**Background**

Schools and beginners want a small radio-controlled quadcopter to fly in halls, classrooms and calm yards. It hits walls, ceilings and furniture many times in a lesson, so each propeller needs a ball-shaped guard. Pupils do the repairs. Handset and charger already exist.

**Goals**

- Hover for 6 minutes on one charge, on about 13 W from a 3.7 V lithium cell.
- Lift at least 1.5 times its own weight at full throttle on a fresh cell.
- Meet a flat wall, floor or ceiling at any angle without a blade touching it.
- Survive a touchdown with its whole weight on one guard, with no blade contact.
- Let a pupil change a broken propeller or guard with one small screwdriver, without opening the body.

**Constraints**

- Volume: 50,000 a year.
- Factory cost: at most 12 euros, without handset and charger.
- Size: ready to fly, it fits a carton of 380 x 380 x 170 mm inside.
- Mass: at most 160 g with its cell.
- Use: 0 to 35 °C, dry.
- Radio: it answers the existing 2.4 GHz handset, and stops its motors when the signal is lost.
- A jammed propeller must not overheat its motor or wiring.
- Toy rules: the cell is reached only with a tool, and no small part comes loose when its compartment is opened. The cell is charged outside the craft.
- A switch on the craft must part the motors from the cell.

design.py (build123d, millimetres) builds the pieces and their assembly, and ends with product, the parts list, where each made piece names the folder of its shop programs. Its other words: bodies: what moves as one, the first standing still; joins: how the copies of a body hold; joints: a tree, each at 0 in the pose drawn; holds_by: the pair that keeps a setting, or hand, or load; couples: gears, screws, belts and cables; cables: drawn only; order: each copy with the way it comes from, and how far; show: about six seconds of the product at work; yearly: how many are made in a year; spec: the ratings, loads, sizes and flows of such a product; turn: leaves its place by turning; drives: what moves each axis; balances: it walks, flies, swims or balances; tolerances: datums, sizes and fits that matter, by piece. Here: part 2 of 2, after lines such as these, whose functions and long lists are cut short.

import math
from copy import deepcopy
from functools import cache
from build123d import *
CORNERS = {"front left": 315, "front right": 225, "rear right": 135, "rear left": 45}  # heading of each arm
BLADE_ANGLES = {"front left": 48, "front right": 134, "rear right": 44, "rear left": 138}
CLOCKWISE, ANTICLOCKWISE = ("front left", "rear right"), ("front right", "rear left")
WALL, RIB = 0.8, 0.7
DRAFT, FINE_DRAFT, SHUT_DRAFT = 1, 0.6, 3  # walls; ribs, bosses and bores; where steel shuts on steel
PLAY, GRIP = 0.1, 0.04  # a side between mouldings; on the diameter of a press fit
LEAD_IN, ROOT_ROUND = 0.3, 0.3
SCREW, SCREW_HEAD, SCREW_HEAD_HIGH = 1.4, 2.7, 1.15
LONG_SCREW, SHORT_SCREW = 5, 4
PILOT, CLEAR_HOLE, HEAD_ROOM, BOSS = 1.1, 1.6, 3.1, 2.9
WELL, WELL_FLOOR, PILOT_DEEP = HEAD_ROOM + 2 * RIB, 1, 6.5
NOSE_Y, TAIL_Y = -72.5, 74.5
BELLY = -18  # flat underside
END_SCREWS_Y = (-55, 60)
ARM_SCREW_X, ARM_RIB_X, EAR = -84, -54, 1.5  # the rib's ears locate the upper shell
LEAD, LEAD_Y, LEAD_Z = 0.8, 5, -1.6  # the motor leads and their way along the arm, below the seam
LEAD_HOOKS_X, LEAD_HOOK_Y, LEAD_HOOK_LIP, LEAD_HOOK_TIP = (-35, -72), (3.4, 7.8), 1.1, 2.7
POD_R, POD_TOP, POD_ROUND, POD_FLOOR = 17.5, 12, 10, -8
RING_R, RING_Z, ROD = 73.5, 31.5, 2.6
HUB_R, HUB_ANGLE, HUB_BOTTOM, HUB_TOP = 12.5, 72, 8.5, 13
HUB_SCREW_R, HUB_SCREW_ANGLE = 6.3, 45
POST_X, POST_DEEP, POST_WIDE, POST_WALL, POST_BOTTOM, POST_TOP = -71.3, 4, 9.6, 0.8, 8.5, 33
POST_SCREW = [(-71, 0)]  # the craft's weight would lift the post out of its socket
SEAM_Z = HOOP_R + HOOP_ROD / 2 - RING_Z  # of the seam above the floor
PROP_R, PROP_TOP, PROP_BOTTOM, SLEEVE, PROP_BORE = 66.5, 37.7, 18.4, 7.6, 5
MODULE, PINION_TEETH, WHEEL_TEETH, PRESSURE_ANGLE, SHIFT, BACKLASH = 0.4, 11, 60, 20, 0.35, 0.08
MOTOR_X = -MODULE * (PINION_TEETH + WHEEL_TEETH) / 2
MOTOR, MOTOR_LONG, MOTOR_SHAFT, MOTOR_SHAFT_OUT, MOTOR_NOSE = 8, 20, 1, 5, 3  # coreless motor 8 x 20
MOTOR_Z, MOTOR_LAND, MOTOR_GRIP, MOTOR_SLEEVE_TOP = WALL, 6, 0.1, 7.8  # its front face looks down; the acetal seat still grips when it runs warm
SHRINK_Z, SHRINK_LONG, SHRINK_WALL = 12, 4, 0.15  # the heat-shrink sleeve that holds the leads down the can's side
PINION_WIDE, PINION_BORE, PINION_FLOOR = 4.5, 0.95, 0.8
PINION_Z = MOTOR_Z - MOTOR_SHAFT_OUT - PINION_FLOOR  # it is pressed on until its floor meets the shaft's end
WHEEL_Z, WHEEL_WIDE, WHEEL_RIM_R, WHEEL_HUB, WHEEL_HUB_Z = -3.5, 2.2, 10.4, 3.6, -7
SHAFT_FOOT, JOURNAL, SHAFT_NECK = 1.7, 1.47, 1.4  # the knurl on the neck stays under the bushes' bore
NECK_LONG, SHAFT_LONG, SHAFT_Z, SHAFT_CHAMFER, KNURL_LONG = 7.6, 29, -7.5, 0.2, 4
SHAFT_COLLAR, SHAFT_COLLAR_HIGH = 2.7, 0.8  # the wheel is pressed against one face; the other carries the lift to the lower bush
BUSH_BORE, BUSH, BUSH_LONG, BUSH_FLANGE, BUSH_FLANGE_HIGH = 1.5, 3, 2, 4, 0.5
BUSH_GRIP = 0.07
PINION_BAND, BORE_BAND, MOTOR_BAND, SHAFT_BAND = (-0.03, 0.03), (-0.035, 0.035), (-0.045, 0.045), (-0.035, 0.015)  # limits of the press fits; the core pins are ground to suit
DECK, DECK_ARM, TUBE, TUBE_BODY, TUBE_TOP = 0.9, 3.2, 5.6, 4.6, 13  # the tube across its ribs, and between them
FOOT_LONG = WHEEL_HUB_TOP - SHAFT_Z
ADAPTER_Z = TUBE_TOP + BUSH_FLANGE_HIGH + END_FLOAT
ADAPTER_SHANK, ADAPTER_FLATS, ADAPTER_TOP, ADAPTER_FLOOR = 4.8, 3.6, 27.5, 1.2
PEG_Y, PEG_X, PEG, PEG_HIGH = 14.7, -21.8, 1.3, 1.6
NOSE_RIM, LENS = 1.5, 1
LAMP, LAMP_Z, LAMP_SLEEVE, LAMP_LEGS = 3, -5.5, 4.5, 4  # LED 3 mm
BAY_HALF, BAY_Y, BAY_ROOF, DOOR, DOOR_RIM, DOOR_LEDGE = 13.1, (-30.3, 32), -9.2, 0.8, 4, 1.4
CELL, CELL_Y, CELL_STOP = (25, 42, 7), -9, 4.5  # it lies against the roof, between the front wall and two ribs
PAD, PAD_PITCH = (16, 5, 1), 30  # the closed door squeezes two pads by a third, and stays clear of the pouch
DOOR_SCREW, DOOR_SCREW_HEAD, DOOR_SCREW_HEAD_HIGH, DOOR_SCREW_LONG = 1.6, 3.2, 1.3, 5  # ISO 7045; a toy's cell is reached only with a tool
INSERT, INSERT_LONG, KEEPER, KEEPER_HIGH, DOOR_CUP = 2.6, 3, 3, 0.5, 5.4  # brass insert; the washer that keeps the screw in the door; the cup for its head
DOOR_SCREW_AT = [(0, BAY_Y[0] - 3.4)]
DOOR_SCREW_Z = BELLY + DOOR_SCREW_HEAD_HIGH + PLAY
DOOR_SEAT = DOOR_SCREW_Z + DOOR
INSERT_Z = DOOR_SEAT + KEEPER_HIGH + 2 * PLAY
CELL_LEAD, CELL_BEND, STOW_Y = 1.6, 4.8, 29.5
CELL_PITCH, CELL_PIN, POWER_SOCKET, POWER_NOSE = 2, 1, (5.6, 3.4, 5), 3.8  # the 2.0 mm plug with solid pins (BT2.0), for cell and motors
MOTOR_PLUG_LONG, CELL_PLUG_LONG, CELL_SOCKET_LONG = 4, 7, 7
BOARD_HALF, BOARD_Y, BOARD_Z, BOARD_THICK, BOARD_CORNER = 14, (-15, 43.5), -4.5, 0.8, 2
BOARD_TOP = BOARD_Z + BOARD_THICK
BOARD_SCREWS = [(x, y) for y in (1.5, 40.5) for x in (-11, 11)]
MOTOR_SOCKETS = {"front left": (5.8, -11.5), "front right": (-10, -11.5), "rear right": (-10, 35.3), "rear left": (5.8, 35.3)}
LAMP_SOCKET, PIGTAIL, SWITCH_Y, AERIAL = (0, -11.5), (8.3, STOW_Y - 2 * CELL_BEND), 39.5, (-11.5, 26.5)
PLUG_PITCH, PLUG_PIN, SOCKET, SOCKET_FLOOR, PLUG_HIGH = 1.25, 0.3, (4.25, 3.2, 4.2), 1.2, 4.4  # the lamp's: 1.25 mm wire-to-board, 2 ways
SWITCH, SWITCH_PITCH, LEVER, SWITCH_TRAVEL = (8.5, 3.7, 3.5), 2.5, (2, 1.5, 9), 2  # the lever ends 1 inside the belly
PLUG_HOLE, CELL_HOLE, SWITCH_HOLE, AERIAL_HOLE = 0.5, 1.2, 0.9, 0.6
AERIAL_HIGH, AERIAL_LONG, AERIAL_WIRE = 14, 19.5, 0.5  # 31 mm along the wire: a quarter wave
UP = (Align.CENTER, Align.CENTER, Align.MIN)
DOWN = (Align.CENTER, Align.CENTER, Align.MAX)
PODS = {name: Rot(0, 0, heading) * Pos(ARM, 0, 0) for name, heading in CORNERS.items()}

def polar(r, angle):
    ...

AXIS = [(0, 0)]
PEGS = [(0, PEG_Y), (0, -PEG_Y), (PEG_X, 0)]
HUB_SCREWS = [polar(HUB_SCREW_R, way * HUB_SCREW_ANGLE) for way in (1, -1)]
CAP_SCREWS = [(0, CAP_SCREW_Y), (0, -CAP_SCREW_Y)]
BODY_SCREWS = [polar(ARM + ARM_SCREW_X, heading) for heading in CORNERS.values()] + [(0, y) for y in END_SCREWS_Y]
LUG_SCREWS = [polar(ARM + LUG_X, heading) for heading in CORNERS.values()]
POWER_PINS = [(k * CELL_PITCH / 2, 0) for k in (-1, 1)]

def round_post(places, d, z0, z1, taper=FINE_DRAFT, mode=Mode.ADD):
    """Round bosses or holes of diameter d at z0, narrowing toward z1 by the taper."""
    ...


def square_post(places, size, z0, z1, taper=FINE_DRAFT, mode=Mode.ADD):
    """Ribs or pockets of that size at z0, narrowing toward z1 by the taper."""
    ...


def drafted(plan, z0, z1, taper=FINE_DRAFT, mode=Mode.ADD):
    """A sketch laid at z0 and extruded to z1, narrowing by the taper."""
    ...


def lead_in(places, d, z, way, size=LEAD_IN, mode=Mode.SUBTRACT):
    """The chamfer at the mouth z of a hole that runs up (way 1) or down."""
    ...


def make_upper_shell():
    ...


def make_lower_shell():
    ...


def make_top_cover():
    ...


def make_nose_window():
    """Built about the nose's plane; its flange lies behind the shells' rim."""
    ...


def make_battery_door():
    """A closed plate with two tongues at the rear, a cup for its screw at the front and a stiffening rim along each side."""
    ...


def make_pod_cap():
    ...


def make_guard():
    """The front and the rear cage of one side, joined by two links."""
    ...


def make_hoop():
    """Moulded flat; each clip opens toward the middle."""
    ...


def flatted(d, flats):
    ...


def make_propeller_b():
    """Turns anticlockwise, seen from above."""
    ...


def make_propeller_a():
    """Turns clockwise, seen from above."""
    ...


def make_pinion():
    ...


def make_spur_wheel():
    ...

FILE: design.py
@cache
def make_rotor_shaft():
    """Hardened, with a ground journal; foot and neck are knurled for the wheel and the adapter, and drawn plain"""
    foot, journal, neck, c, shoulder = SHAFT_FOOT / 2, JOURNAL / 2, SHAFT_NECK / 2, SHAFT_CHAMFER, SHAFT_LONG - NECK_LONG
    collar, thrust = SHAFT_COLLAR / 2, FOOT_LONG + SHAFT_COLLAR_HIGH
    with BuildPart() as shaft:
        with BuildSketch(Plane.XZ):
            Polygon((0, 0), (foot - c, 0), (foot, c), (foot, FOOT_LONG), (collar, FOOT_LONG), (collar, thrust), (journal, thrust), (journal, shoulder - 0.1), (neck, shoulder),
                    (neck, SHAFT_LONG - c), (neck - c, SHAFT_LONG), (0, SHAFT_LONG), align=None)
        revolve(axis=Axis.Z)
    return shaft.part


@cache
def make_adapter():
    """The dark collar under the propeller; its two flats drive the blades, and its floor stops on the shaft's end."""
    shoulder, shaft_top = PROP_BOTTOM - PLAY, SHAFT_Z + SHAFT_LONG
    with BuildPart() as adapter:
        round_post(AXIS, TUBE - PLAY, ADAPTER_Z, shoulder)
        drafted(flatted(ADAPTER_SHANK, ADAPTER_FLATS), ADAPTER_TOP, shoulder, -FINE_DRAFT)
        chamfer(adapter.edges().group_by(Axis.Z)[-1], LEAD_IN)
        round_post(AXIS, SHAFT_NECK - GRIP, ADAPTER_Z, shaft_top, 0, Mode.SUBTRACT)
        round_post(AXIS, PILOT, shaft_top + ADAPTER_FLOOR, ADAPTER_TOP, 0, Mode.SUBTRACT)
        lead_in(AXIS, SHAFT_NECK - GRIP, ADAPTER_Z, 1)
        lead_in(AXIS, PILOT, ADAPTER_TOP, -1)
    return adapter.part


@cache
def make_carrier():
    """Holds motor and rotor shaft at the gears' centre distance."""
    motor, boss_top = [(MOTOR_X, 0)], HUB_BOTTOM - WALL
    with BuildPart() as carrier:
        with BuildSketch():  # deck
            SlotCenterToCenter(2 * PEG_Y, DECK_ARM, rotation=90)
            with Locations((PEG_X / 2, 0)):
                SlotCenterToCenter(-PEG_X, DECK_ARM)
            for way in (1, -1):
                with Locations(polar(HUB_SCREW_R / 2, way * HUB_SCREW_ANGLE)):
                    SlotCenterToCenter(HUB_SCREW_R, BOSS + 0.4, rotation=way * HUB_SCREW_ANGLE)
        extrude(amount=DECK)
        round_post(AXIS, TUBE_BODY, TUBE_TOP, 0, -FINE_DRAFT)
        for size in ((TUBE - PLAY, WALL), (WALL, TUBE - PLAY)):  # four ribs centre the tube in shell and guard
            square_post(AXIS, size, TUBE_TOP - 1, DECK, -FINE_DRAFT)
        round_post(motor, MOTOR + 2 * WALL, MOTOR_SLEEVE_TOP, 0, -FINE_DRAFT)
        round_post(HUB_SCREWS, BOSS, boss_top, DECK, -FINE_DRAFT)
        square_post([(MOTOR_X / 2, 0)], (-MOTOR_X - 4, WALL), boss_top - 2.5, DECK, -FINE_DRAFT)  # web between sleeve and tube
        square_post(AXIS, (WALL, 2 * PEG_Y - 4), DECK + 1.6, DECK, -FINE_DRAFT)
        round_post(motor, MOTOR - MOTOR_GRIP, MOTOR_Z, MOTOR_Z + MOTOR_LAND, 0, Mode.SUBTRACT)  # a straight land grips the motor; the bore above it guides
        round_post(motor, MOTOR - MOTOR_GRIP, MOTOR_Z + MOTOR_LAND, MOTOR_SLEEVE_TOP, -FINE_DRAFT, Mode.SUBTRACT)
        lead_in(motor, MOTOR, MOTOR_SLEEVE_TOP, -1, 0.2)
        round_post(motor, 5.8, 0, MOTOR_Z, 0, Mode.SUBTRACT)  # the pinion passes through
        for end, way in ((0, 1), (TUBE_TOP, -1)):  # two bush seats, and a narrower bore between them
            round_post(AXIS, BUSH - BUSH_GRIP, end, end + way * (BUSH_LONG + 0.3), 0, Mode.SUBTRACT)
            lead_in(AXIS, BUSH - BUSH_GRIP, end, way, 0.2)
        round_post(AXIS, BUSH - 0.3, TUBE_TOP, 0, mode=Mode.SUBTRACT)
        round_post(HUB_SCREWS, PILOT, boss_top, DECK, 0, Mode.SUBTRACT)
        lead_in(HUB_SCREWS, PILOT, boss_top, -1)
        round_post(PEGS, PEG + 2 * PLAY, 0, DECK, 0, Mode.SUBTRACT)
    return carrier.part


# ======== Flight board
def board_holes():
    """x, y and diameter of the holes for screws and for the pins of sockets, switch, aerial and battery lead."""
    return [*[(x, y, CLEAR_HOLE) for x, y in BOARD_SCREWS],
            *[(LAMP_SOCKET[0] + k * PLUG_PITCH / 2, LAMP_SOCKET[1], PLUG_HOLE) for k in (-1, 1)],
            *[(x + k * CELL_PITCH / 2, y, CELL_HOLE) for x, y in (*MOTOR_SOCKETS.values(), PIGTAIL) for k in (-1, 1)],
            *[(k * SWITCH_PITCH, SWITCH_Y, SWITCH_HOLE) for k in (-1, 0, 1)], (*AERIAL, AERIAL_HOLE)]


@cache
def make_flight_board():
    with BuildPart() as board:
        with BuildSketch():
            with Locations((0, sum(BOARD_Y) / 2)):
                RectangleRounded(2 * BOARD_HALF, BOARD_Y[1] - BOARD_Y[0], BOARD_CORNER)
            for x, y, d in board_holes():
                with Locations((x, y)):
                    Circle(d / 2, mode=Mode.SUBTRACT)
        extrude(amount=BOARD_THICK)
    return board.part


# ======== Bought parts
@cache
def make_screw(length):
    with BuildPart() as screw:
        with BuildSketch(Plane.XZ):
            Polygon((0, -length), (0.15, -length), (SCREW / 2, 0.8 * SCREW - length), (SCREW / 2, 0), (SCREW_HEAD / 2, 0), (SCREW_HEAD / 2, 0.65),
                    (0.95, SCREW_HEAD_HIGH), (0, SCREW_HEAD_HIGH), align=None)
        revolve(axis=Axis.Z)
        with Locations((0, 0, SCREW_HEAD_HIGH)):  # cross recess
            Box(1.5, 0.35, 0.6, align=DOWN, mode=Mode.SUBTRACT)
            Box(0.35, 1.5, 0.6, align=DOWN, mode=Mode.SUBTRACT)
    return screw.part


def make_door_screw():
    with BuildPart() as screw:
        Cylinder(DOOR_SCREW / 2, DOOR_SCREW_LONG, align=DOWN)
        chamfer(screw.edges().group_by(Axis.Z)[0], 0.2)
        Cylinder(DOOR_SCREW_HEAD / 2, DOOR_SCREW_HEAD_HIGH, align=UP)
        chamfer(screw.edges().group_by(Axis.Z)[-1], 0.6)
        with Locations((0, 0, DOOR_SCREW_HEAD_HIGH)):  # cross recess
            Box(1.7, 0.4, 0.7, align=DOWN, mode=Mode.SUBTRACT)
            Box(0.4, 1.7, 0.7, align=DOWN, mode=Mode.SUBTRACT)
    return screw.part


def make_door_insert():
    """Its knurl is drawn plain"""
    with BuildPart() as insert:
        Cylinder(INSERT / 2, INSERT_LONG, align=DOWN)
        Hole(DOOR_SCREW / 2)
    return insert.part


def make_screw_keeper():
    with BuildPart() as keeper:
        Cylinder(KEEPER / 2, KEEPER_HIGH, align=UP)
        Hole((DOOR_SCREW - GRIP) / 2)
    return keeper.part


def make_bush():
    """The flange's seat lies on z = 0, and the bush runs up from it."""
    with BuildPart() as bush:
        Cylinder(BUSH / 2, BUSH_LONG, align=UP)
        Cylinder(BUSH_FLANGE / 2, BUSH_FLANGE_HIGH, align=DOWN)
        Hole(BUSH_BORE / 2)
    return bush.part


def make_motor_can():
    """The front face lies on z = 0, and the can runs down from it."""
    with BuildPart() as can:
        Cylinder(MOTOR / 2, MOTOR_LONG, align=DOWN)
        fillet(can.edges().group_by(Axis.Z)[-1], 0.4)
        Cylinder(MOTOR_NOSE / 2, 0.5, align=UP)
        with Locations((0, 0, -MOTOR_LONG)):
            Cylinder(MOTOR / 2 - 0.5, 0.8, mode=Mode.SUBTRACT)  # the brush cap lies inside the rim
        with Locations((0, 0, 0.5)):
            Cylinder(MOTOR_SHAFT / 2 + 0.03, MOTOR_LONG - 1.5, align=DOWN, mode=Mode.SUBTRACT)
    return can.part


def make_motor_shaft():
    """Its knurl is drawn plain, and the winding that turns with it is left to the can"""
    with BuildPart() as shaft:
        with Locations((0, 0, MOTOR_SHAFT_OUT)):
            Cylinder(MOTOR_SHAFT / 2, MOTOR_SHAFT_OUT + MOTOR_LONG - 3, align=DOWN)
        chamfer(shaft.edges().group_by(Axis.Z)[-1], 0.1)
    return shaft.part


def make_lead_sleeve():
    """Shrunk over the can and both leads, which lie at -x."""
    with BuildPart() as sleeve:
        for more, mode in ((SHRINK_WALL, Mode.ADD), (0, Mode.SUBTRACT)):
            r, reach, half = MOTOR / 2 + more, MOTOR / 2 + LEAD + more, LEAD + more
            touch = 180 - math.degrees(math.atan2(half, reach) + math.acos(r / math.hypot(reach, half)))
            with BuildSketch():
                with BuildLine():
                    wrap = ThreePointArc(polar(r, -touch), (r, 0), polar(r, touch))
                    Polyline(wrap @ 1, (-reach, half), (-reach, -half), wrap @ 0)
                make_face()
            extrude(amount=SHRINK_LONG, dir=(0, 0, 1), mode=mode)
    return sleeve.part


def plug_section():
    with BuildSketch() as plan:
        Rectangle(SOCKET[0] - 0.9, SOCKET[1] - 1)
        with Locations((0, SOCKET[1] / 2 - 0.5)):
            Rectangle(1, 1)  # key
    return plan.sketch


def make_lamp_socket():
    with BuildPart() as socket:
        Box(*SOCKET, align=UP)
        extrude(Pos(0, 0, SOCKET_FLOOR) * plug_section(), amount=SOCKET[2], mode=Mode.SUBTRACT)
        round_post([(k * PLUG_PITCH / 2, 0) for k in (-1, 1)], PLUG_PIN, -2.3, SOCKET[2] - 0.6, 0)
    return socket.part


def make_lamp_plug():
    with BuildPart() as plug:
        extrude(plug_section(), amount=PLUG_HIGH)
        with Locations((0, 0, PLUG_HIGH)):
            Box(SOCKET[0], SOCKET[1] - 1, 0.8, align=DOWN)  # finger grip
        round_post([(k * PLUG_PITCH / 2, 0) for k in (-1, 1)], PLUG_PIN, 0, SOCKET[2] - SOCKET_FLOOR, 0, Mode.SUBTRACT)
    return plug.part


def power_section():
    with BuildSketch() as plan:
        Rectangle(POWER_SOCKET[0] - 1, POWER_SOCKET[1] - 1)
        chamfer(plan.vertices().group_by(Axis.Y)[-1], 0.7)  # key
    return plan.sketch


def make_socket(long=POWER_SOCKET[2], legs=2):
    """Its mouth lies on z = 0, and it runs down from there."""
    with BuildPart() as socket:
        Box(*POWER_SOCKET[:2], long, align=DOWN)
        extrude(power_section(), amount=-POWER_NOSE - 2 * PLAY, mode=Mode.SUBTRACT)
        round_post(POWER_PINS, CELL_PIN, -0.5, -long - legs, 0)
    return socket.part


def make_plug(long=MOTOR_PLUG_LONG):
    """Its shoulder lies on z = 0; the grip above it has a hollow for finger and thumb."""
    with BuildPart() as plug:
        Box(*POWER_SOCKET[:2], long, align=UP)
        with Locations(*[(0, way * POWER_SOCKET[1] / 2, long / 2) for way in (1, -1)]):
            Box(POWER_SOCKET[0], 0.8, long - 2, mode=Mode.SUBTRACT)
        extrude(power_section(), amount=-POWER_NOSE)
        round_post(POWER_PINS, CELL_PIN, 0, -POWER_NOSE, 0, Mode.SUBTRACT)
    return plug.part


def make_battery_socket():
    return make_socket(CELL_SOCKET_LONG, 0)


def make_battery_plug():
    return make_plug(CELL_PLUG_LONG)


def make_cell():
    with BuildPart() as cell:
        Box(*CELL, align=UP)
        fillet(cell.edges().filter_by(Axis.Y), 2)
        fillet(cell.faces().sort_by(Axis.Y)[0].edges(), 0.8)
    return cell.part


def make_foam_pad():
    with BuildPart() as pad:
        Box(*PAD, align=UP)
    return pad.part


def make_lamp():
    with BuildPart() as lamp:
        Cylinder(LAMP / 2, 5.2, align=UP)
        fillet(lamp.edges().group_by(Axis.Z)[-1], 1.4)
        Cylinder(LAMP / 2 + 0.4, 1, align=UP)
        with GridLocations(2.5, 0, 2, 1):
            Box(0.5, 0.5, LAMP_LEGS, align=DOWN)
    return lamp.part


def make_aerial():
    """A stiff insulated wire that rises from the board and bends forward."""
    with BuildPart() as aerial:
        with BuildLine() as way:
            FilletPolyline((0, 0, 0), (0, 0, AERIAL_HIGH), (0, -AERIAL_LONG, AERIAL_HIGH), radius=6)
        with BuildSketch():
            Circle(LEAD / 2)
        sweep(path=way.line)
        Cylinder(AERIAL_WIRE / 2, 2 * BOARD_THICK, align=DOWN)
    return aerial.part


def make_switch_body():
    with BuildPart() as body:
        Box(SWITCH[0] - 0.4, SWITCH[1] - 0.4, SWITCH[2], align=UP)
        with Locations((0, 0, SWITCH[2])):
            Box(SWITCH[0], SWITCH[1], SWITCH[2] - 0.8, align=DOWN)  # steel frame
            Box(LEVER[0] + SWITCH_TRAVEL + 0.2, LEVER[1] + 0.2, 2, mode=Mode.SUBTRACT)
        with GridLocations(SWITCH_PITCH, 0, 3, 1):
            Box(0.6, 0.4, 3.2, align=DOWN)
    return body.part


def make_switch_lever():
    with BuildPart() as lever:
        with Locations((-SWITCH_TRAVEL / 2, 0, SWITCH[2] - 0.95)):
            Box(LEVER[0], LEVER[1], LEVER[2] + 0.95, align=UP)
    return lever.part


# ======== Places
CRAFT = Pos(0, 0, SEAM_Z)
OVER = Rot(180, 0, 0)
AT = {name: CRAFT * place for name, place in PODS.items()}
TURNED = {name: AT[name] * Rot(0, 0, BLADE_ANGLES[name] - CORNERS[name]) for name in CORNERS}
LAMP_Y = NOSE_Y + LENS + LAMP_SLEEVE + 1  # the back of the lamp's flange
CELL_Z = BAY_ROOF - CELL[2]
STOW_Z = BELLY + DOOR + POWER_SOCKET[0] / 2
STOWED = CRAFT * Pos(0, STOW_Y, STOW_Z) * Rot(0, 90, 0)  # the joined battery plug lies on edge on the door, with the cell's half at +x
MOTORS = {name: at * Pos(MOTOR_X, 0, MOTOR_Z) * OVER for name, at in AT.items()}

if __name__ == "__main__":
    guard, hoop, cap, carrier, wheel, pinion, shaft, adapter = make_guard(), make_hoop(), make_pod_cap(), make_carrier(), make_spur_wheel(), make_pinion(), make_rotor_shaft(), make_adapter()
    can, motor_shaft, bush, socket, plug = make_motor_can(), make_motor_shaft(), make_bush(), make_socket(), make_plug()
    long_screw, short_screw, sleeve, pad = make_screw(LONG_SCREW), make_screw(SHORT_SCREW), make_lead_sleeve(), make_foam_pad()
    assembly = Compound(children=[
        CRAFT * make_lower_shell(),  # Lower shell-1
        CRAFT * make_upper_shell(),  # Upper shell-1
        CRAFT * make_top_cover(),  # Top cover-1
        CRAFT * Pos(0, NOSE_Y, 0) * make_nose_window(),  # Nose window-1
        CRAFT * make_battery_door(),  # Battery door-1
        *[at * cap for at in AT.values()],  # Pod cap
        *[CRAFT * Rot(0, 0, turn) * guard for turn in (0, 180)],  # Guard
        *[at * Pos(0, 0, RING_Z) * Rot(0, 90, 0) * hoop for at in AT.values()],  # Hoop
        *[at * make_propeller_a() for name, at in TURNED.items() if name in CLOCKWISE],  # Propeller A
        *[at * make_propeller_b() for name, at in TURNED.items() if name not in CLOCKWISE],  # Propeller B
        *[at * adapter for at in TURNED.values()],  # Adapter
        *[at * Pos(0, 0, SHAFT_Z) * shaft for at in AT.values()],  # Rotor shaft
        *[at * wheel for at in AT.values()],  # Spur wheel
        *[at * Pos(MOTOR_X, 0, PINION_Z) * pinion for at in AT.values()],  # Pinion
        *[at * carrier for at in AT.values()],  # Carrier
        *[at * bush for at in AT.values()],  # Lower bush
        *[at * Pos(0, 0, TUBE_TOP) * OVER * bush for at in AT.values()],  # Upper bush
        *[MOTORS[name] * can for name in CLOCKWISE],  # Motor can
        *[MOTORS[name] * motor_shaft for name in CLOCKWISE],  # Motor shaft
        *[MOTORS[name] * can for name in ANTICLOCKWISE],  # Motor can B
        *[MOTORS[name] * motor_shaft for name in ANTICLOCKWISE],  # Motor shaft B
        *[at * Pos(MOTOR_X, 0, SHRINK_Z) * sleeve for at in AT.values()],  # Lead sleeve
        CRAFT * Pos(0, 0, BOARD_Z) * make_flight_board(),  # Flight board-1
        *[CRAFT * Pos(x, y, BOARD_TOP + POWER_SOCKET[2]) * socket for x, y in MOTOR_SOCKETS.values()],  # Socket
        *[CRAFT * Pos(x, y, BOARD_TOP + POWER_SOCKET[2]) * plug for x, y in MOTOR_SOCKETS.values()],  # Plug
        CRAFT * Pos(*LAMP_SOCKET, BOARD_TOP) * make_lamp_socket(),  # Lamp socket-1
        CRAFT * Pos(*LAMP_SOCKET, BOARD_TOP + SOCKET_FLOOR) * make_lamp_plug(),  # Lamp plug-1
        STOWED * make_battery_socket(),  # Battery socket-1
        STOWED * make_battery_plug(),  # Battery plug-1
        CRAFT * Pos(0, SWITCH_Y, BOARD_Z) * OVER * make_switch_body(),  # Switch body-1
        CRAFT * Pos(0, SWITCH_Y, BOARD_Z) * OVER * make_switch_lever(),  # Switch lever-1
        CRAFT * Pos(*AERIAL, BOARD_TOP) * make_aerial(),  # Aerial-1
        CRAFT * Pos(0, CELL_Y, CELL_Z) * make_cell(),  # Cell-1
        *[CRAFT * Pos(0, CELL_Y + way * PAD_PITCH / 2, CELL_Z - PAD[2]) * pad for way in (-1, 1)],  # Foam pad
        CRAFT * Pos(0, LAMP_Y, LAMP_Z) * Rot(90, 0, 0) * make_lamp(),  # Lamp-1
        *[CRAFT * Pos(x, y, -WELL_FLOOR) * OVER * long_screw for x, y in BODY_SCREWS + LUG_SCREWS],  # Shell screw
        *[at * Pos(x, y, HUB_BOTTOM + WELL_FLOOR) * long_screw for at in AT.values() for x, y in HUB_SCREWS],  # Guard screw
        *[at * Pos(*POST_SCREW[0], POST_BOTTOM + WELL_FLOOR) * long_screw for at in AT.values()],  # Post screw
        *[at * Pos(0, 0, ADAPTER_TOP + WELL_FLOOR) * long_screw for at in TURNED.values()],  # Propeller screw
        *[at * Pos(x, y, POD_FLOOR - WALL) * OVER * short_screw for at in AT.values() for x, y in CAP_SCREWS],  # Cap screw
        *[CRAFT * Pos(x, y, BOARD_TOP) * short_screw for x, y in BOARD_SCREWS],  # Board screw
        CRAFT * Pos(*DOOR_SCREW_AT[0], DOOR_SCREW_Z) * OVER * make_door_screw(),  # Door screw-1
        CRAFT * Pos(*DOOR_SCREW_AT[0], DOOR_SEAT + PLAY) * make_screw_keeper(),  # Screw keeper-1
        CRAFT * Pos(*DOOR_SCREW_AT[0], INSERT_Z) * OVER * make_door_insert(),  # Door insert-1
    ])


# ======== The product
def spot(place, x, y, z):
    return [round(v, 2) for v in (place * Pos(x, y, z)).position]


def heading(place, x, y, z):
    return [round(v, 3) for v in (place * Pos(x, y, z)).position - place.position]


def cable(d, finish, stations):
    """stations: the frame, the point and the direction in that frame."""
    return {"d": d, "finish": finish, "through": [["frame", spot(place, *point), heading(place, *way)] for place, point, way in stations]}


def into_plug(x, y, top, toward, r=5 * LEAD):
    """The last bend of a lead that comes in level, heading toward, and drops into its plug."""
    return [(CRAFT, (x - r * toward[0], y - r * toward[1], top + r), (*toward, 0)), (CRAFT, (x, y, top), (0, 0, -1))]


def motor_lead(name, pin):
    """Out of the brush cap, down the can under its sleeve, through the arm's hooks and into its plug. Red or white is plus, and lies at -x in every plug."""
    at, top, loop, y = AT[name], MOTOR_Z + MOTOR_LONG - 0.4, 3 * LEAD, pin * LEAD / 2
    side, end = (math.copysign(1, v) for v in polar(1, CORNERS[name]))
    beside, (socket_x, socket_y) = MOTOR_X - (MOTOR + LEAD) / 2, MOTOR_SOCKETS[name]
    stations = [(at, (beside + 2 * loop, y, top), (0, 0, 1)), (at, (beside + loop, y, top + loop), (-1, 0, 0)), (at, (beside, y, top), (0, 0, -1)),
                (at, (beside, y, SHRINK_Z), (0, 0, -1)), (at, (beside - 3, y, 6.5), (-0.6, 0, -0.8)),
                *[(at, (x, LEAD_Y + y, LEAD_Z), (-1, 0, 0)) for x in (LEAD_HOOKS_X[0], ARM_RIB_X, LEAD_HOOKS_X[1])],
                (at, (ARM_SCREW_X - 2, LEAD_Y + pin * CELL_PITCH / 2, LEAD_Z), (-1, 0, 0))]
    way = -pin * end
    stations += into_plug(socket_x + way * CELL_PITCH / 2, socket_y, BOARD_TOP + POWER_SOCKET[2] + MOTOR_PLUG_LONG, (-side * 0.6, -end * 0.8))
    colours = ("red", "blue") if name in CLOCKWISE else ("white", "black")
    return cable(LEAD, colours[way > 0] + " silicone", stations)


def lamp_lead(pin):
    stations = [(CRAFT, (pin * 1.25, LAMP_Y + LAMP_LEGS, LAMP_Z), (0, 1, 0)), (CRAFT, (pin * 3.8, END_SCREWS_Y[0] + 1, LAMP_Z), (0, 1, 0))]
    stations += into_plug(LAMP_SOCKET[0] + pin * PLUG_PITCH / 2, LAMP_SOCKET[1], BOARD_TOP + SOCKET_FLOOR + PLUG_HIGH, (0, 1))
    return cable(LEAD, "yellow plastic" if pin < 0 else "black plastic", stations)


def cell_lead(pin):
    """From the cell's end, across the bay and round into the plug. Red is the upper one."""
    x, y, z, r = CELL_PLUG_LONG, CELL_Y + CELL[1] / 2, STOW_Z - pin * CELL_PITCH / 2, CELL_BEND
    way = [((-x, y), (0, 1)), ((r - x, y + r), (1, 0)), ((x, y + r), (1, 0)), ((x + r, y + 2 * r), (0, 1)), ((x + r, STOW_Y - r), (0, 1)), ((x, STOW_Y), (-1, 0))]
    return cable(CELL_LEAD, "red silicone" if pin < 0 else "black silicone", [(CRAFT, (*point, z), (*toward, 0)) for point, toward in way])


def board_lead(pin):
    """From the board down through the roof's notch, across the bay and round into the socket."""
    x, y, z, r = PIGTAIL[0] + pin * CELL_PITCH / 2, PIGTAIL[1], STOW_Z - pin * CELL_PITCH / 2, CELL_BEND + (pin + 1) * CELL_PITCH / 2
    way = [((x, y, BOARD_Z), (0, 0, -1)), ((x, y, z + r), (0, 0, -1)), ((x - r, y, z), (-1, 0, 0)), ((-CELL_SOCKET_LONG, y, z), (-1, 0, 0)),
           ((-CELL_SOCKET_LONG - CELL_BEND, y + CELL_BEND, z), (0, 1, 0)), ((-CELL_SOCKET_LONG, STOW_Y, z), (1, 0, 0))]
    return cable(CELL_LEAD, "red silicone" if pin < 0 else "black silicone", [(CRAFT, *station) for station in way])


def copies(piece, count, first=1):
    return [f"{piece}-{k}" for k in range(first, first + count)]


def held_to(band, d, *heights, x=0):
    """The limits of a bore or seat of diameter d, at each of these heights in its piece."""
    return [{"at": [round(x + d / 2, 3), 0, round(z, 2)], "size": list(band)} for z in heights]


def drive_steps(name, k):
    """One geared drive, built aside."""
    down, up = {"from": [0, 0, 1], "travel": 35}, {"from": [0, 0, -1], "travel": 35}
    return [{"group": f"{name} motor", "steps": [{"put": MOTOR_PARTS[name]}, {"put": [f"Pinion-{k}"], **up}, {"put": [f"Lead sleeve-{k}"], **down}]},
            {"group": f"{name} spindle", "steps": [{"put": [f"Rotor shaft-{k}"]}, {"put": [f"Spur wheel-{k}"], **up}]},
            {"group": f"{name} drive", "steps": [{"put": [f"Carrier-{k}"]}, {"put": [f"Lower bush-{k}"], **up}, {"put": [f"Upper bush-{k}"], **down},
                                                 {"put": [f"@{name} motor"], **down}, {"put": [f"@{name} spindle"], **up}, {"put": [f"Adapter-{k}"], **down}]},
            {"put": [f"@{name} drive"], **down}]


NUMBERED = [(name, k + 1) for k, name in enumerate(CORNERS)]
PROPELLERS = {"front left": "Propeller A-1", "front right": "Propeller B-1", "rear right": "Propeller A-2", "rear left": "Propeller B-2"}
MOTOR_PARTS = {name: [f"Motor can{kind}-{k}", f"Motor shaft{kind}-{k}"] for kind, names in (("", CLOCKWISE), (" B", ANTICLOCKWISE)) for k, name in enumerate(names, 1)}
GUARDS = {"front left": "Guard-1", "front right": "Guard-2", "rear right": "Guard-2", "rear left": "Guard-1"}
FROM_ABOVE, FROM_BELOW = {"from": [0, 0, 1], "travel": 45}, {"from": [0, 0, -1], "travel": 30}
WHITE = "white plastic"
MOTOR_NAME = "coreless motor 8 x 20, knurled shaft 1, 3.7 V, 45000 rpm, 0.4 ohm, "
MOTOR_A, MOTOR_B = MOTOR_NAME + "clockwise, red and blue leads", MOTOR_NAME + "anticlockwise, white and black leads"  # as seen at the shaft's end
CAN_DATA, MOTOR_SHAFT_DATA = {"material": "steel", "finish": "blackened steel", "grams": 4.66}, {"material": "stainless steel", "finish": "steel", "grams": 0.18}
SWITCH_NAME = "slide switch SPDT, 8.5 x 3.7, 2 mm travel, lever 9"
BUSH_DATA = {"bought": "flanged sintered bush 1.5 x 3 x 2.5, flange 4 x 0.5", "material": "sintered bronze", "finish": "bronze", "grams": 0.11}

product = {
    "name": "Toy quadcopter with four hoop cages",
    "yearly": 50000,
    "pieces": {
        "Lower shell": {"folder": "lower_shell", "material": "PP", "finish": WHITE},
        "Upper shell": {"folder": "upper_shell", "material": "PP", "finish": WHITE},
        "Top cover": {"folder": "top_cover", "material": "PP", "finish": WHITE},
        "Nose window": {"folder": "nose_window", "material": "PC", "finish": "#c9c9cd plastic"},
        "Battery door": {"folder": "battery_door", "material": "PP", "finish": WHITE},
        "Pod cap": {"folder": "pod_cap", "material": "PP", "finish": WHITE},
        "Guard": {"folder": "guard", "material": "PP", "finish": WHITE},
        "Hoop": {"folder": "hoop", "material": "PP", "finish": WHITE},
        "Propeller A": {"folder": "propeller_a", "material": "PP", "finish": WHITE},
        "Propeller B": {"folder": "propeller_b", "material": "PP", "finish": WHITE},
        "Adapter": {"folder": "adapter", "material": "acetal (POM)", "finish": "dark grey plastic"},
        "Rotor shaft": {"folder": "rotor_shaft", "material": "stainless steel 420", "finish": "steel"},
        "Spur wheel": {"folder": "spur_wheel", "material": "PA6", "finish": "#e8e2d0 plastic"},
        "Pinion": {"folder": "pinion", "material": "acetal (POM)", "finish": WHITE},
        "Carrier": {"folder": "carrier", "material": "acetal (POM)", "finish": WHITE},
        "Flight board": {"folder": "flight_board", "material": "FR4", "finish": "green plastic"},
        "Lower bush": BUSH_DATA,
        "Upper bush": BUSH_DATA,
        "Motor can": {"bought": MOTOR_A, **CAN_DATA},
        "Motor shaft": {"bought": MOTOR_A, **MOTOR_SHAFT_DATA},
        "Motor can B": {"bought": MOTOR_B, **CAN_DATA},
        "Motor shaft B": {"bought": MOTOR_B, **MOTOR_SHAFT_DATA},
        "Lead sleeve": {"bought": "thin-wall heat-shrink tube 10, 4 long", "material": "polyolefin", "finish": "black plastic", "grams": 0.02},
        "Socket": {"bought": "board socket 2.0 mm (BT2.0), 2 ways, solid pins 1, upright, keyed, 9 A, 15 A peak", "material": "PA66, gilt brass", "finish": WHITE, "grams": 0.2},
        "Plug": {"bought": "lead plug 2.0 mm (BT2.0), 2 ways, keyed, 9 A, 15 A peak", "material": "PA66, gilt brass", "finish": WHITE, "grams": 0.2},
        "Lamp socket": {"bought": "wire-to-board socket 1.25 mm, 2 ways, upright, keyed, 1 A", "material": "PA66, tinned brass", "finish": "#efe9d8 plastic", "grams": 0.06},
        "Lamp plug": {"bought": "crimp plug 1.25 mm, 2 ways, keyed, 1 A", "material": "PA66, tinned bronze", "finish": "#efe9d8 plastic", "grams": 0.04},
        "Battery socket": {"bought": "battery socket 2.0 mm (BT2.0) on a 40 mm lead, 2 ways, solid pins 1, keyed, 9 A, 15 A peak", "material": "PA66, gilt brass", "finish": WHITE, "grams": 0.2},
        "Battery plug": {"bought": "battery plug 2.0 mm (BT2.0), 2 ways, straight, keyed, 9 A, 15 A peak", "material": "PA66, gilt brass", "finish": WHITE, "grams": 0.25},
        "Switch body": {"bought": SWITCH_NAME, "material": "zinc steel", "finish": "zinc steel", "grams": 0.24},
        "Switch lever": {"bought": SWITCH_NAME, "material": "pom", "finish": "black plastic", "grams": 0.04},
        "Aerial": {"bought": "insulated solid copper wire 0.5, 33 long", "material": "tinned copper, PVC", "finish": "grey plastic", "grams": 0.07},
        "Cell": {"bought": "lithium polymer pouch cell 702540, 3.7 V, 500 mAh, 25 C, with protection board and thermistor", "material": "foil pouch, lithium polymer", "finish": "silver foil", "grams": 13.5},
        "Foam pad": {"bought": "self-adhesive foam pad 16 x 5 x 1.5", "material": "foam", "finish": "black foam", "grams": 0.01},
        "Lamp": {"bought": "LED 3", "finish": "clear"},
        "Shell screw": {"bought": "TAPPING 1.4x5"},
        "Guard screw": {"bought": "TAPPING 1.4x5", "finish": "blackened steel"},
        "Post screw": {"bought": "TAPPING 1.4x5", "finish": "blackened steel"},
        "Propeller screw": {"bought": "TAPPING 1.4x5", "finish": "blackened steel"},  # the adapter's flats carry the torque; the screw only holds down, tight in the thread that it formed
        "Cap screw": {"bought": "TAPPING 1.4x4"},
        "Board screw": {"bought": "TAPPING 1.4x4"},
        "Door screw": {"bought": "ISO7045 M1.6x5"},
        "Door insert": {"bought": "INSERT M1.6x3"},
        "Screw keeper": {"bought": "nylon retaining washer for M1.6, 3 x 0.5", "material": "nylon", "finish": WHITE, "grams": 0.003},
    },
    "bodies": {
        "frame": ["Lower shell-1"],
        **{f"{name} rotor": [f"Rotor shaft-{k}", f"Spur wheel-{k}", f"Adapter-{k}", PROPELLERS[name], f"Propeller screw-{k}"] for name, k in NUMBERED},
        **{f"{name} armature": [MOTOR_PARTS[name][1], f"Pinion-{k}"] for name, k in NUMBERED},
        "switch lever": ["Switch lever-1"],
    },

    "joins": [
        *[[f"{a}-{k}", f"{b}-{k}", "press"] for _, k in NUMBERED for a, b in (("Lower bush", "Carrier"), ("Upper bush", "Carrier"), ("Spur wheel", "Rotor shaft"), ("Adapter", "Rotor shaft"))],
        *[[f"Pinion-{k}", MOTOR_PARTS[name][1], "press"] for name, k in NUMBERED],
        *[[MOTOR_PARTS[name][0], f"Carrier-{k}", "press"] for name, k in NUMBERED],
        *[[f"Lead sleeve-{k}", MOTOR_PARTS[name][0], "press"] for name, k in NUMBERED],  # a shrink fit
        *[[f"Hoop-{k}", GUARDS[name], "snap"] for name, k in NUMBERED],
        *[[part, "Flight board-1", "solder"] for part in (*copies("Socket", 4), "Lamp socket-1", "Switch body-1", "Aerial-1")],
        *[[f"Plug-{k}", f"Socket-{k}", "press"] for _, k in NUMBERED],
        ["Lamp plug-1", "Lamp socket-1", "press"],
        ["Battery plug-1", "Battery socket-1", "press"],
        ["Lamp-1", "Nose window-1", "glue"],
        ["Top cover-1", "Upper shell-1", "snap"],
        ["Door insert-1", "Lower shell-1", "press"],
        ["Screw keeper-1", "Door screw-1", "press"],
        *[[pad, "Cell-1", "glue"] for pad in copies("Foam pad", 2)],
    ],
    "tolerances": {  # every press fit of a drive stays tight at both limits
        "Pinion": {"features": held_to(PINION_BAND, PINION_BORE, PINION_WIDE / 2)},
        "Carrier": {"features": held_to(BORE_BAND, BUSH - BUSH_GRIP, BUSH_LONG / 2, TUBE_TOP - BUSH_LONG / 2) + held_to(MOTOR_BAND, MOTOR - MOTOR_GRIP, MOTOR_Z + MOTOR_LAND / 2, x=MOTOR_X)},
        "Spur wheel": {"features": held_to(BORE_BAND, SHAFT_FOOT - GRIP, WHEEL_Z)},
        "Adapter": {"features": held_to(BORE_BAND, SHAFT_NECK - GRIP, ADAPTER_Z + NECK_LONG / 2)},
        "Rotor shaft": {"features": held_to(SHAFT_BAND, SHAFT_FOOT, FOOT_LONG / 2) + held_to(SHAFT_BAND, SHAFT_NECK, SHAFT_LONG - NECK_LONG / 2)},  # before knurling
    },
    "joints": [  # each rotor's axis points so that a positive turn lifts
        *[{"name": name, "type": "hinge", "on": "frame", "moves": f"{name} rotor", "at": spot(AT[name], 0, 0, TUBE_TOP / 2), "axis": [0, 0, -1 if name in CLOCKWISE else 1]} for name in CORNERS],
        *[{"name": f"{name} motor", "type": "hinge", "on": "frame", "moves": f"{name} armature", "at": spot(AT[name], MOTOR_X, 0, MOTOR_Z), "axis": [0, 0, -1 if name in CLOCKWISE else 1]} for name in CORNERS],
        {"name": "power switch", "type": "slide", "on": "frame", "moves": "switch lever", "at": spot(CRAFT, 0, SWITCH_Y, BOARD_Z - SWITCH[2]), "axis": [1, 0, 0], "range": [0, SWITCH_TRAVEL],
         "holds_by": ["Switch lever-1", "Switch body-1"]},
    ],
    "couples": [{"follows": f"{name} motor", "drive": name, "ratio": -WHEEL_TEETH / PINION_TEETH, "between": [f"Pinion-{k}", f"Spur wheel-{k}"]} for name, k in NUMBERED],
    # The motor gives 0.78 mN m an ampere, through 60 : 11 at 85%, and bears 1.5 A for good. Hover asks 4.1 mN m at 4100 rpm: 1.3 A, and some 7 minutes a charge.
    # Full throttle on a fresh cell, through main switch, fuse and shunt, is 8 mN m at 5650 rpm and 2.3 A, and lifts 1.85 times the weight; at 3.7 V it lifts 1.5 times.
    "drives": [{"joint": name, "by": MOTOR_PARTS[name], "rated": 0.005, "peak": 0.008, "speed": 33900, "brake": False} for name in CORNERS],
    "balances": True,
    # Rails: VBAT, 3.7 V, from the cell (12.5 A, protected) through 1.6 mm leads, the battery plug (9 A, 15 A peak) and J1; VMOT, 3.5 A in hover and 9.3 A at full throttle,
    # from VBAT through the main switch Q6 (76 A); VSW, 70 mA, from VBAT through SW1; +3V0, 60 mA, from VSW through the regulator U4.
    # Motors 1 to 4: 2.3 A each at full throttle and 8.2 A stalled on a fresh cell, from VMOT through the resettable fuses F1 to F4 (hold 2.6 A, trip 5 A), the plugs J2 to J5
    # (9 A) and two 0.8 mm silicone leads, switched to ground by Q1 to Q4 (60 A) over the 10 milliohm shunts R19 to R22, with flywheel diodes D1 to D4 (2 A).
    # U1 reads each shunt in every pulse, ramps the throttle so that no motor passes 3 A, and cuts all four after 0.1 s of a jam. Should U1 or a switch fail, the fuse opens within 4 s at stall.
    # Lamp: 10 mA from VSW through Q5, two 0.8 mm leads and the plug J6 (1 A), which fits no motor socket. Motion sensor U2 and radio U3 are on the board, with a 31 mm wire as aerial.
    # Stop: SW1 cuts VSW, and with it Q6 parts the motors from the cell, even if one of their switches has failed short. There are no brakes or encoders, and the cell is charged outside the craft.
    # U1's program also cuts the motors when the radio is silent; program, handset and charger are left out
    "cables": [
        *[motor_lead(name, pin) for name in CORNERS for pin in (1, -1)],
        *[lamp_lead(pin) for pin in (1, -1)],
        *[lead(pin) for lead in (cell_lead, board_lead) for pin in (1, -1)],
    ],
    "order": [
        {"put": ["Lower shell-1"]},
        {"put": ["Door insert-1"], **FROM_BELOW},
        {"group": "board", "steps": [{"put": ["Flight board-1"]}, {"put": [*copies("Socket", 4), "Lamp socket-1"], **FROM_ABOVE},
                                     {"put": ["Switch body-1", "Switch lever-1"], **FROM_BELOW}, {"put": ["Aerial-1"], **FROM_ABOVE}]},
        {"put": ["@board"], **FROM_ABOVE},
        {"put": copies("Board screw", 4), **FROM_ABOVE},
        *[step for name, k in NUMBERED for step in drive_steps(name, k)],
        {"group": "head lamp", "steps": [{"put": ["Nose window-1"]}, {"put": ["Lamp-1"], "from": [0, 1, 0], "travel": 15}]},
        {"put": ["@head lamp"], **FROM_ABOVE},
        {"put": [*copies("Plug", 4), "Lamp plug-1"], **FROM_ABOVE},
        {"put": ["Upper shell-1"], **FROM_ABOVE},
        {"put": copies("Shell screw", 10), **FROM_BELOW},
        {"put": ["Top cover-1"], **FROM_ABOVE},
        {"put": copies("Pod cap", 4), **FROM_BELOW},
        {"put": copies("Cap screw", 8), **FROM_BELOW},
        {"put": copies("Guard", 2), **FROM_ABOVE},
        {"put": copies("Guard screw", 8), **FROM_ABOVE},
        {"put": copies("Post screw", 4), **FROM_ABOVE},
        {"put": list(PROPELLERS.values()), **FROM_ABOVE},
        {"put": copies("Propeller screw", 4), **FROM_ABOVE},
        *[{"put": [f"Hoop-{k}"], "from": heading(AT[name], 1, 0, 0), "travel": RING_R + 10} for name, k in NUMBERED],
        {"group": "battery", "steps": [{"put": ["Cell-1"]}, {"put": copies("Foam pad", 2), **FROM_BELOW}]},
        {"put": ["@battery"], **FROM_BELOW},
        # The socket hangs out of the bay on the board's lead, and the plug on the cell's: they are joined there, and tucked in.
        {"group": "battery joint", "steps": [{"put": ["Battery socket-1"]}, {"put": ["Battery plug-1"], "from": [1, 0, 0], "travel": 10}]},
        {"put": ["@battery joint"], **FROM_BELOW},
        {"group": "door", "steps": [{"put": ["Battery door-1"]}, {"put": ["Door screw-1"], **FROM_BELOW}, {"put": ["Screw keeper-1"], **FROM_ABOVE}]},
        {"put": ["@door"], "turn": {"at": spot(CRAFT, 0, BAY_Y[1], BELLY + WALL), "axis": [1, 0, 0], "angle": 15}, "path": [[0, -4, -1], [0, 0, -25]]},
    ],
    "show": [
        {"move": {"power switch": SWITCH_TRAVEL}, "seconds": 0.5},
        {"light": True, "seconds": 0.5},
        {"move": dict.fromkeys(CORNERS, 360), "seconds": 1.2},
        {"move": dict.fromkeys(CORNERS, 2160), "seconds": 2.3, "steady": True},
        {"move": {name: 3600 if name in CLOCKWISE else 2880 for name in CORNERS}, "seconds": 1.5, "steady": True},
    ],
    "spec": {"size": [341, 341, 151], "grams": 140, "volts": 3.7, "watts": 13, "run_hours": 0.1,
             "loads": [{"on": "Hoop-1", "newtons": 1.4, "way": [0, 0, 1], "at": spot(AT["front left"], 0, 0, -SEAM_Z)}]},  # a touchdown with the whole weight on one hoop
}
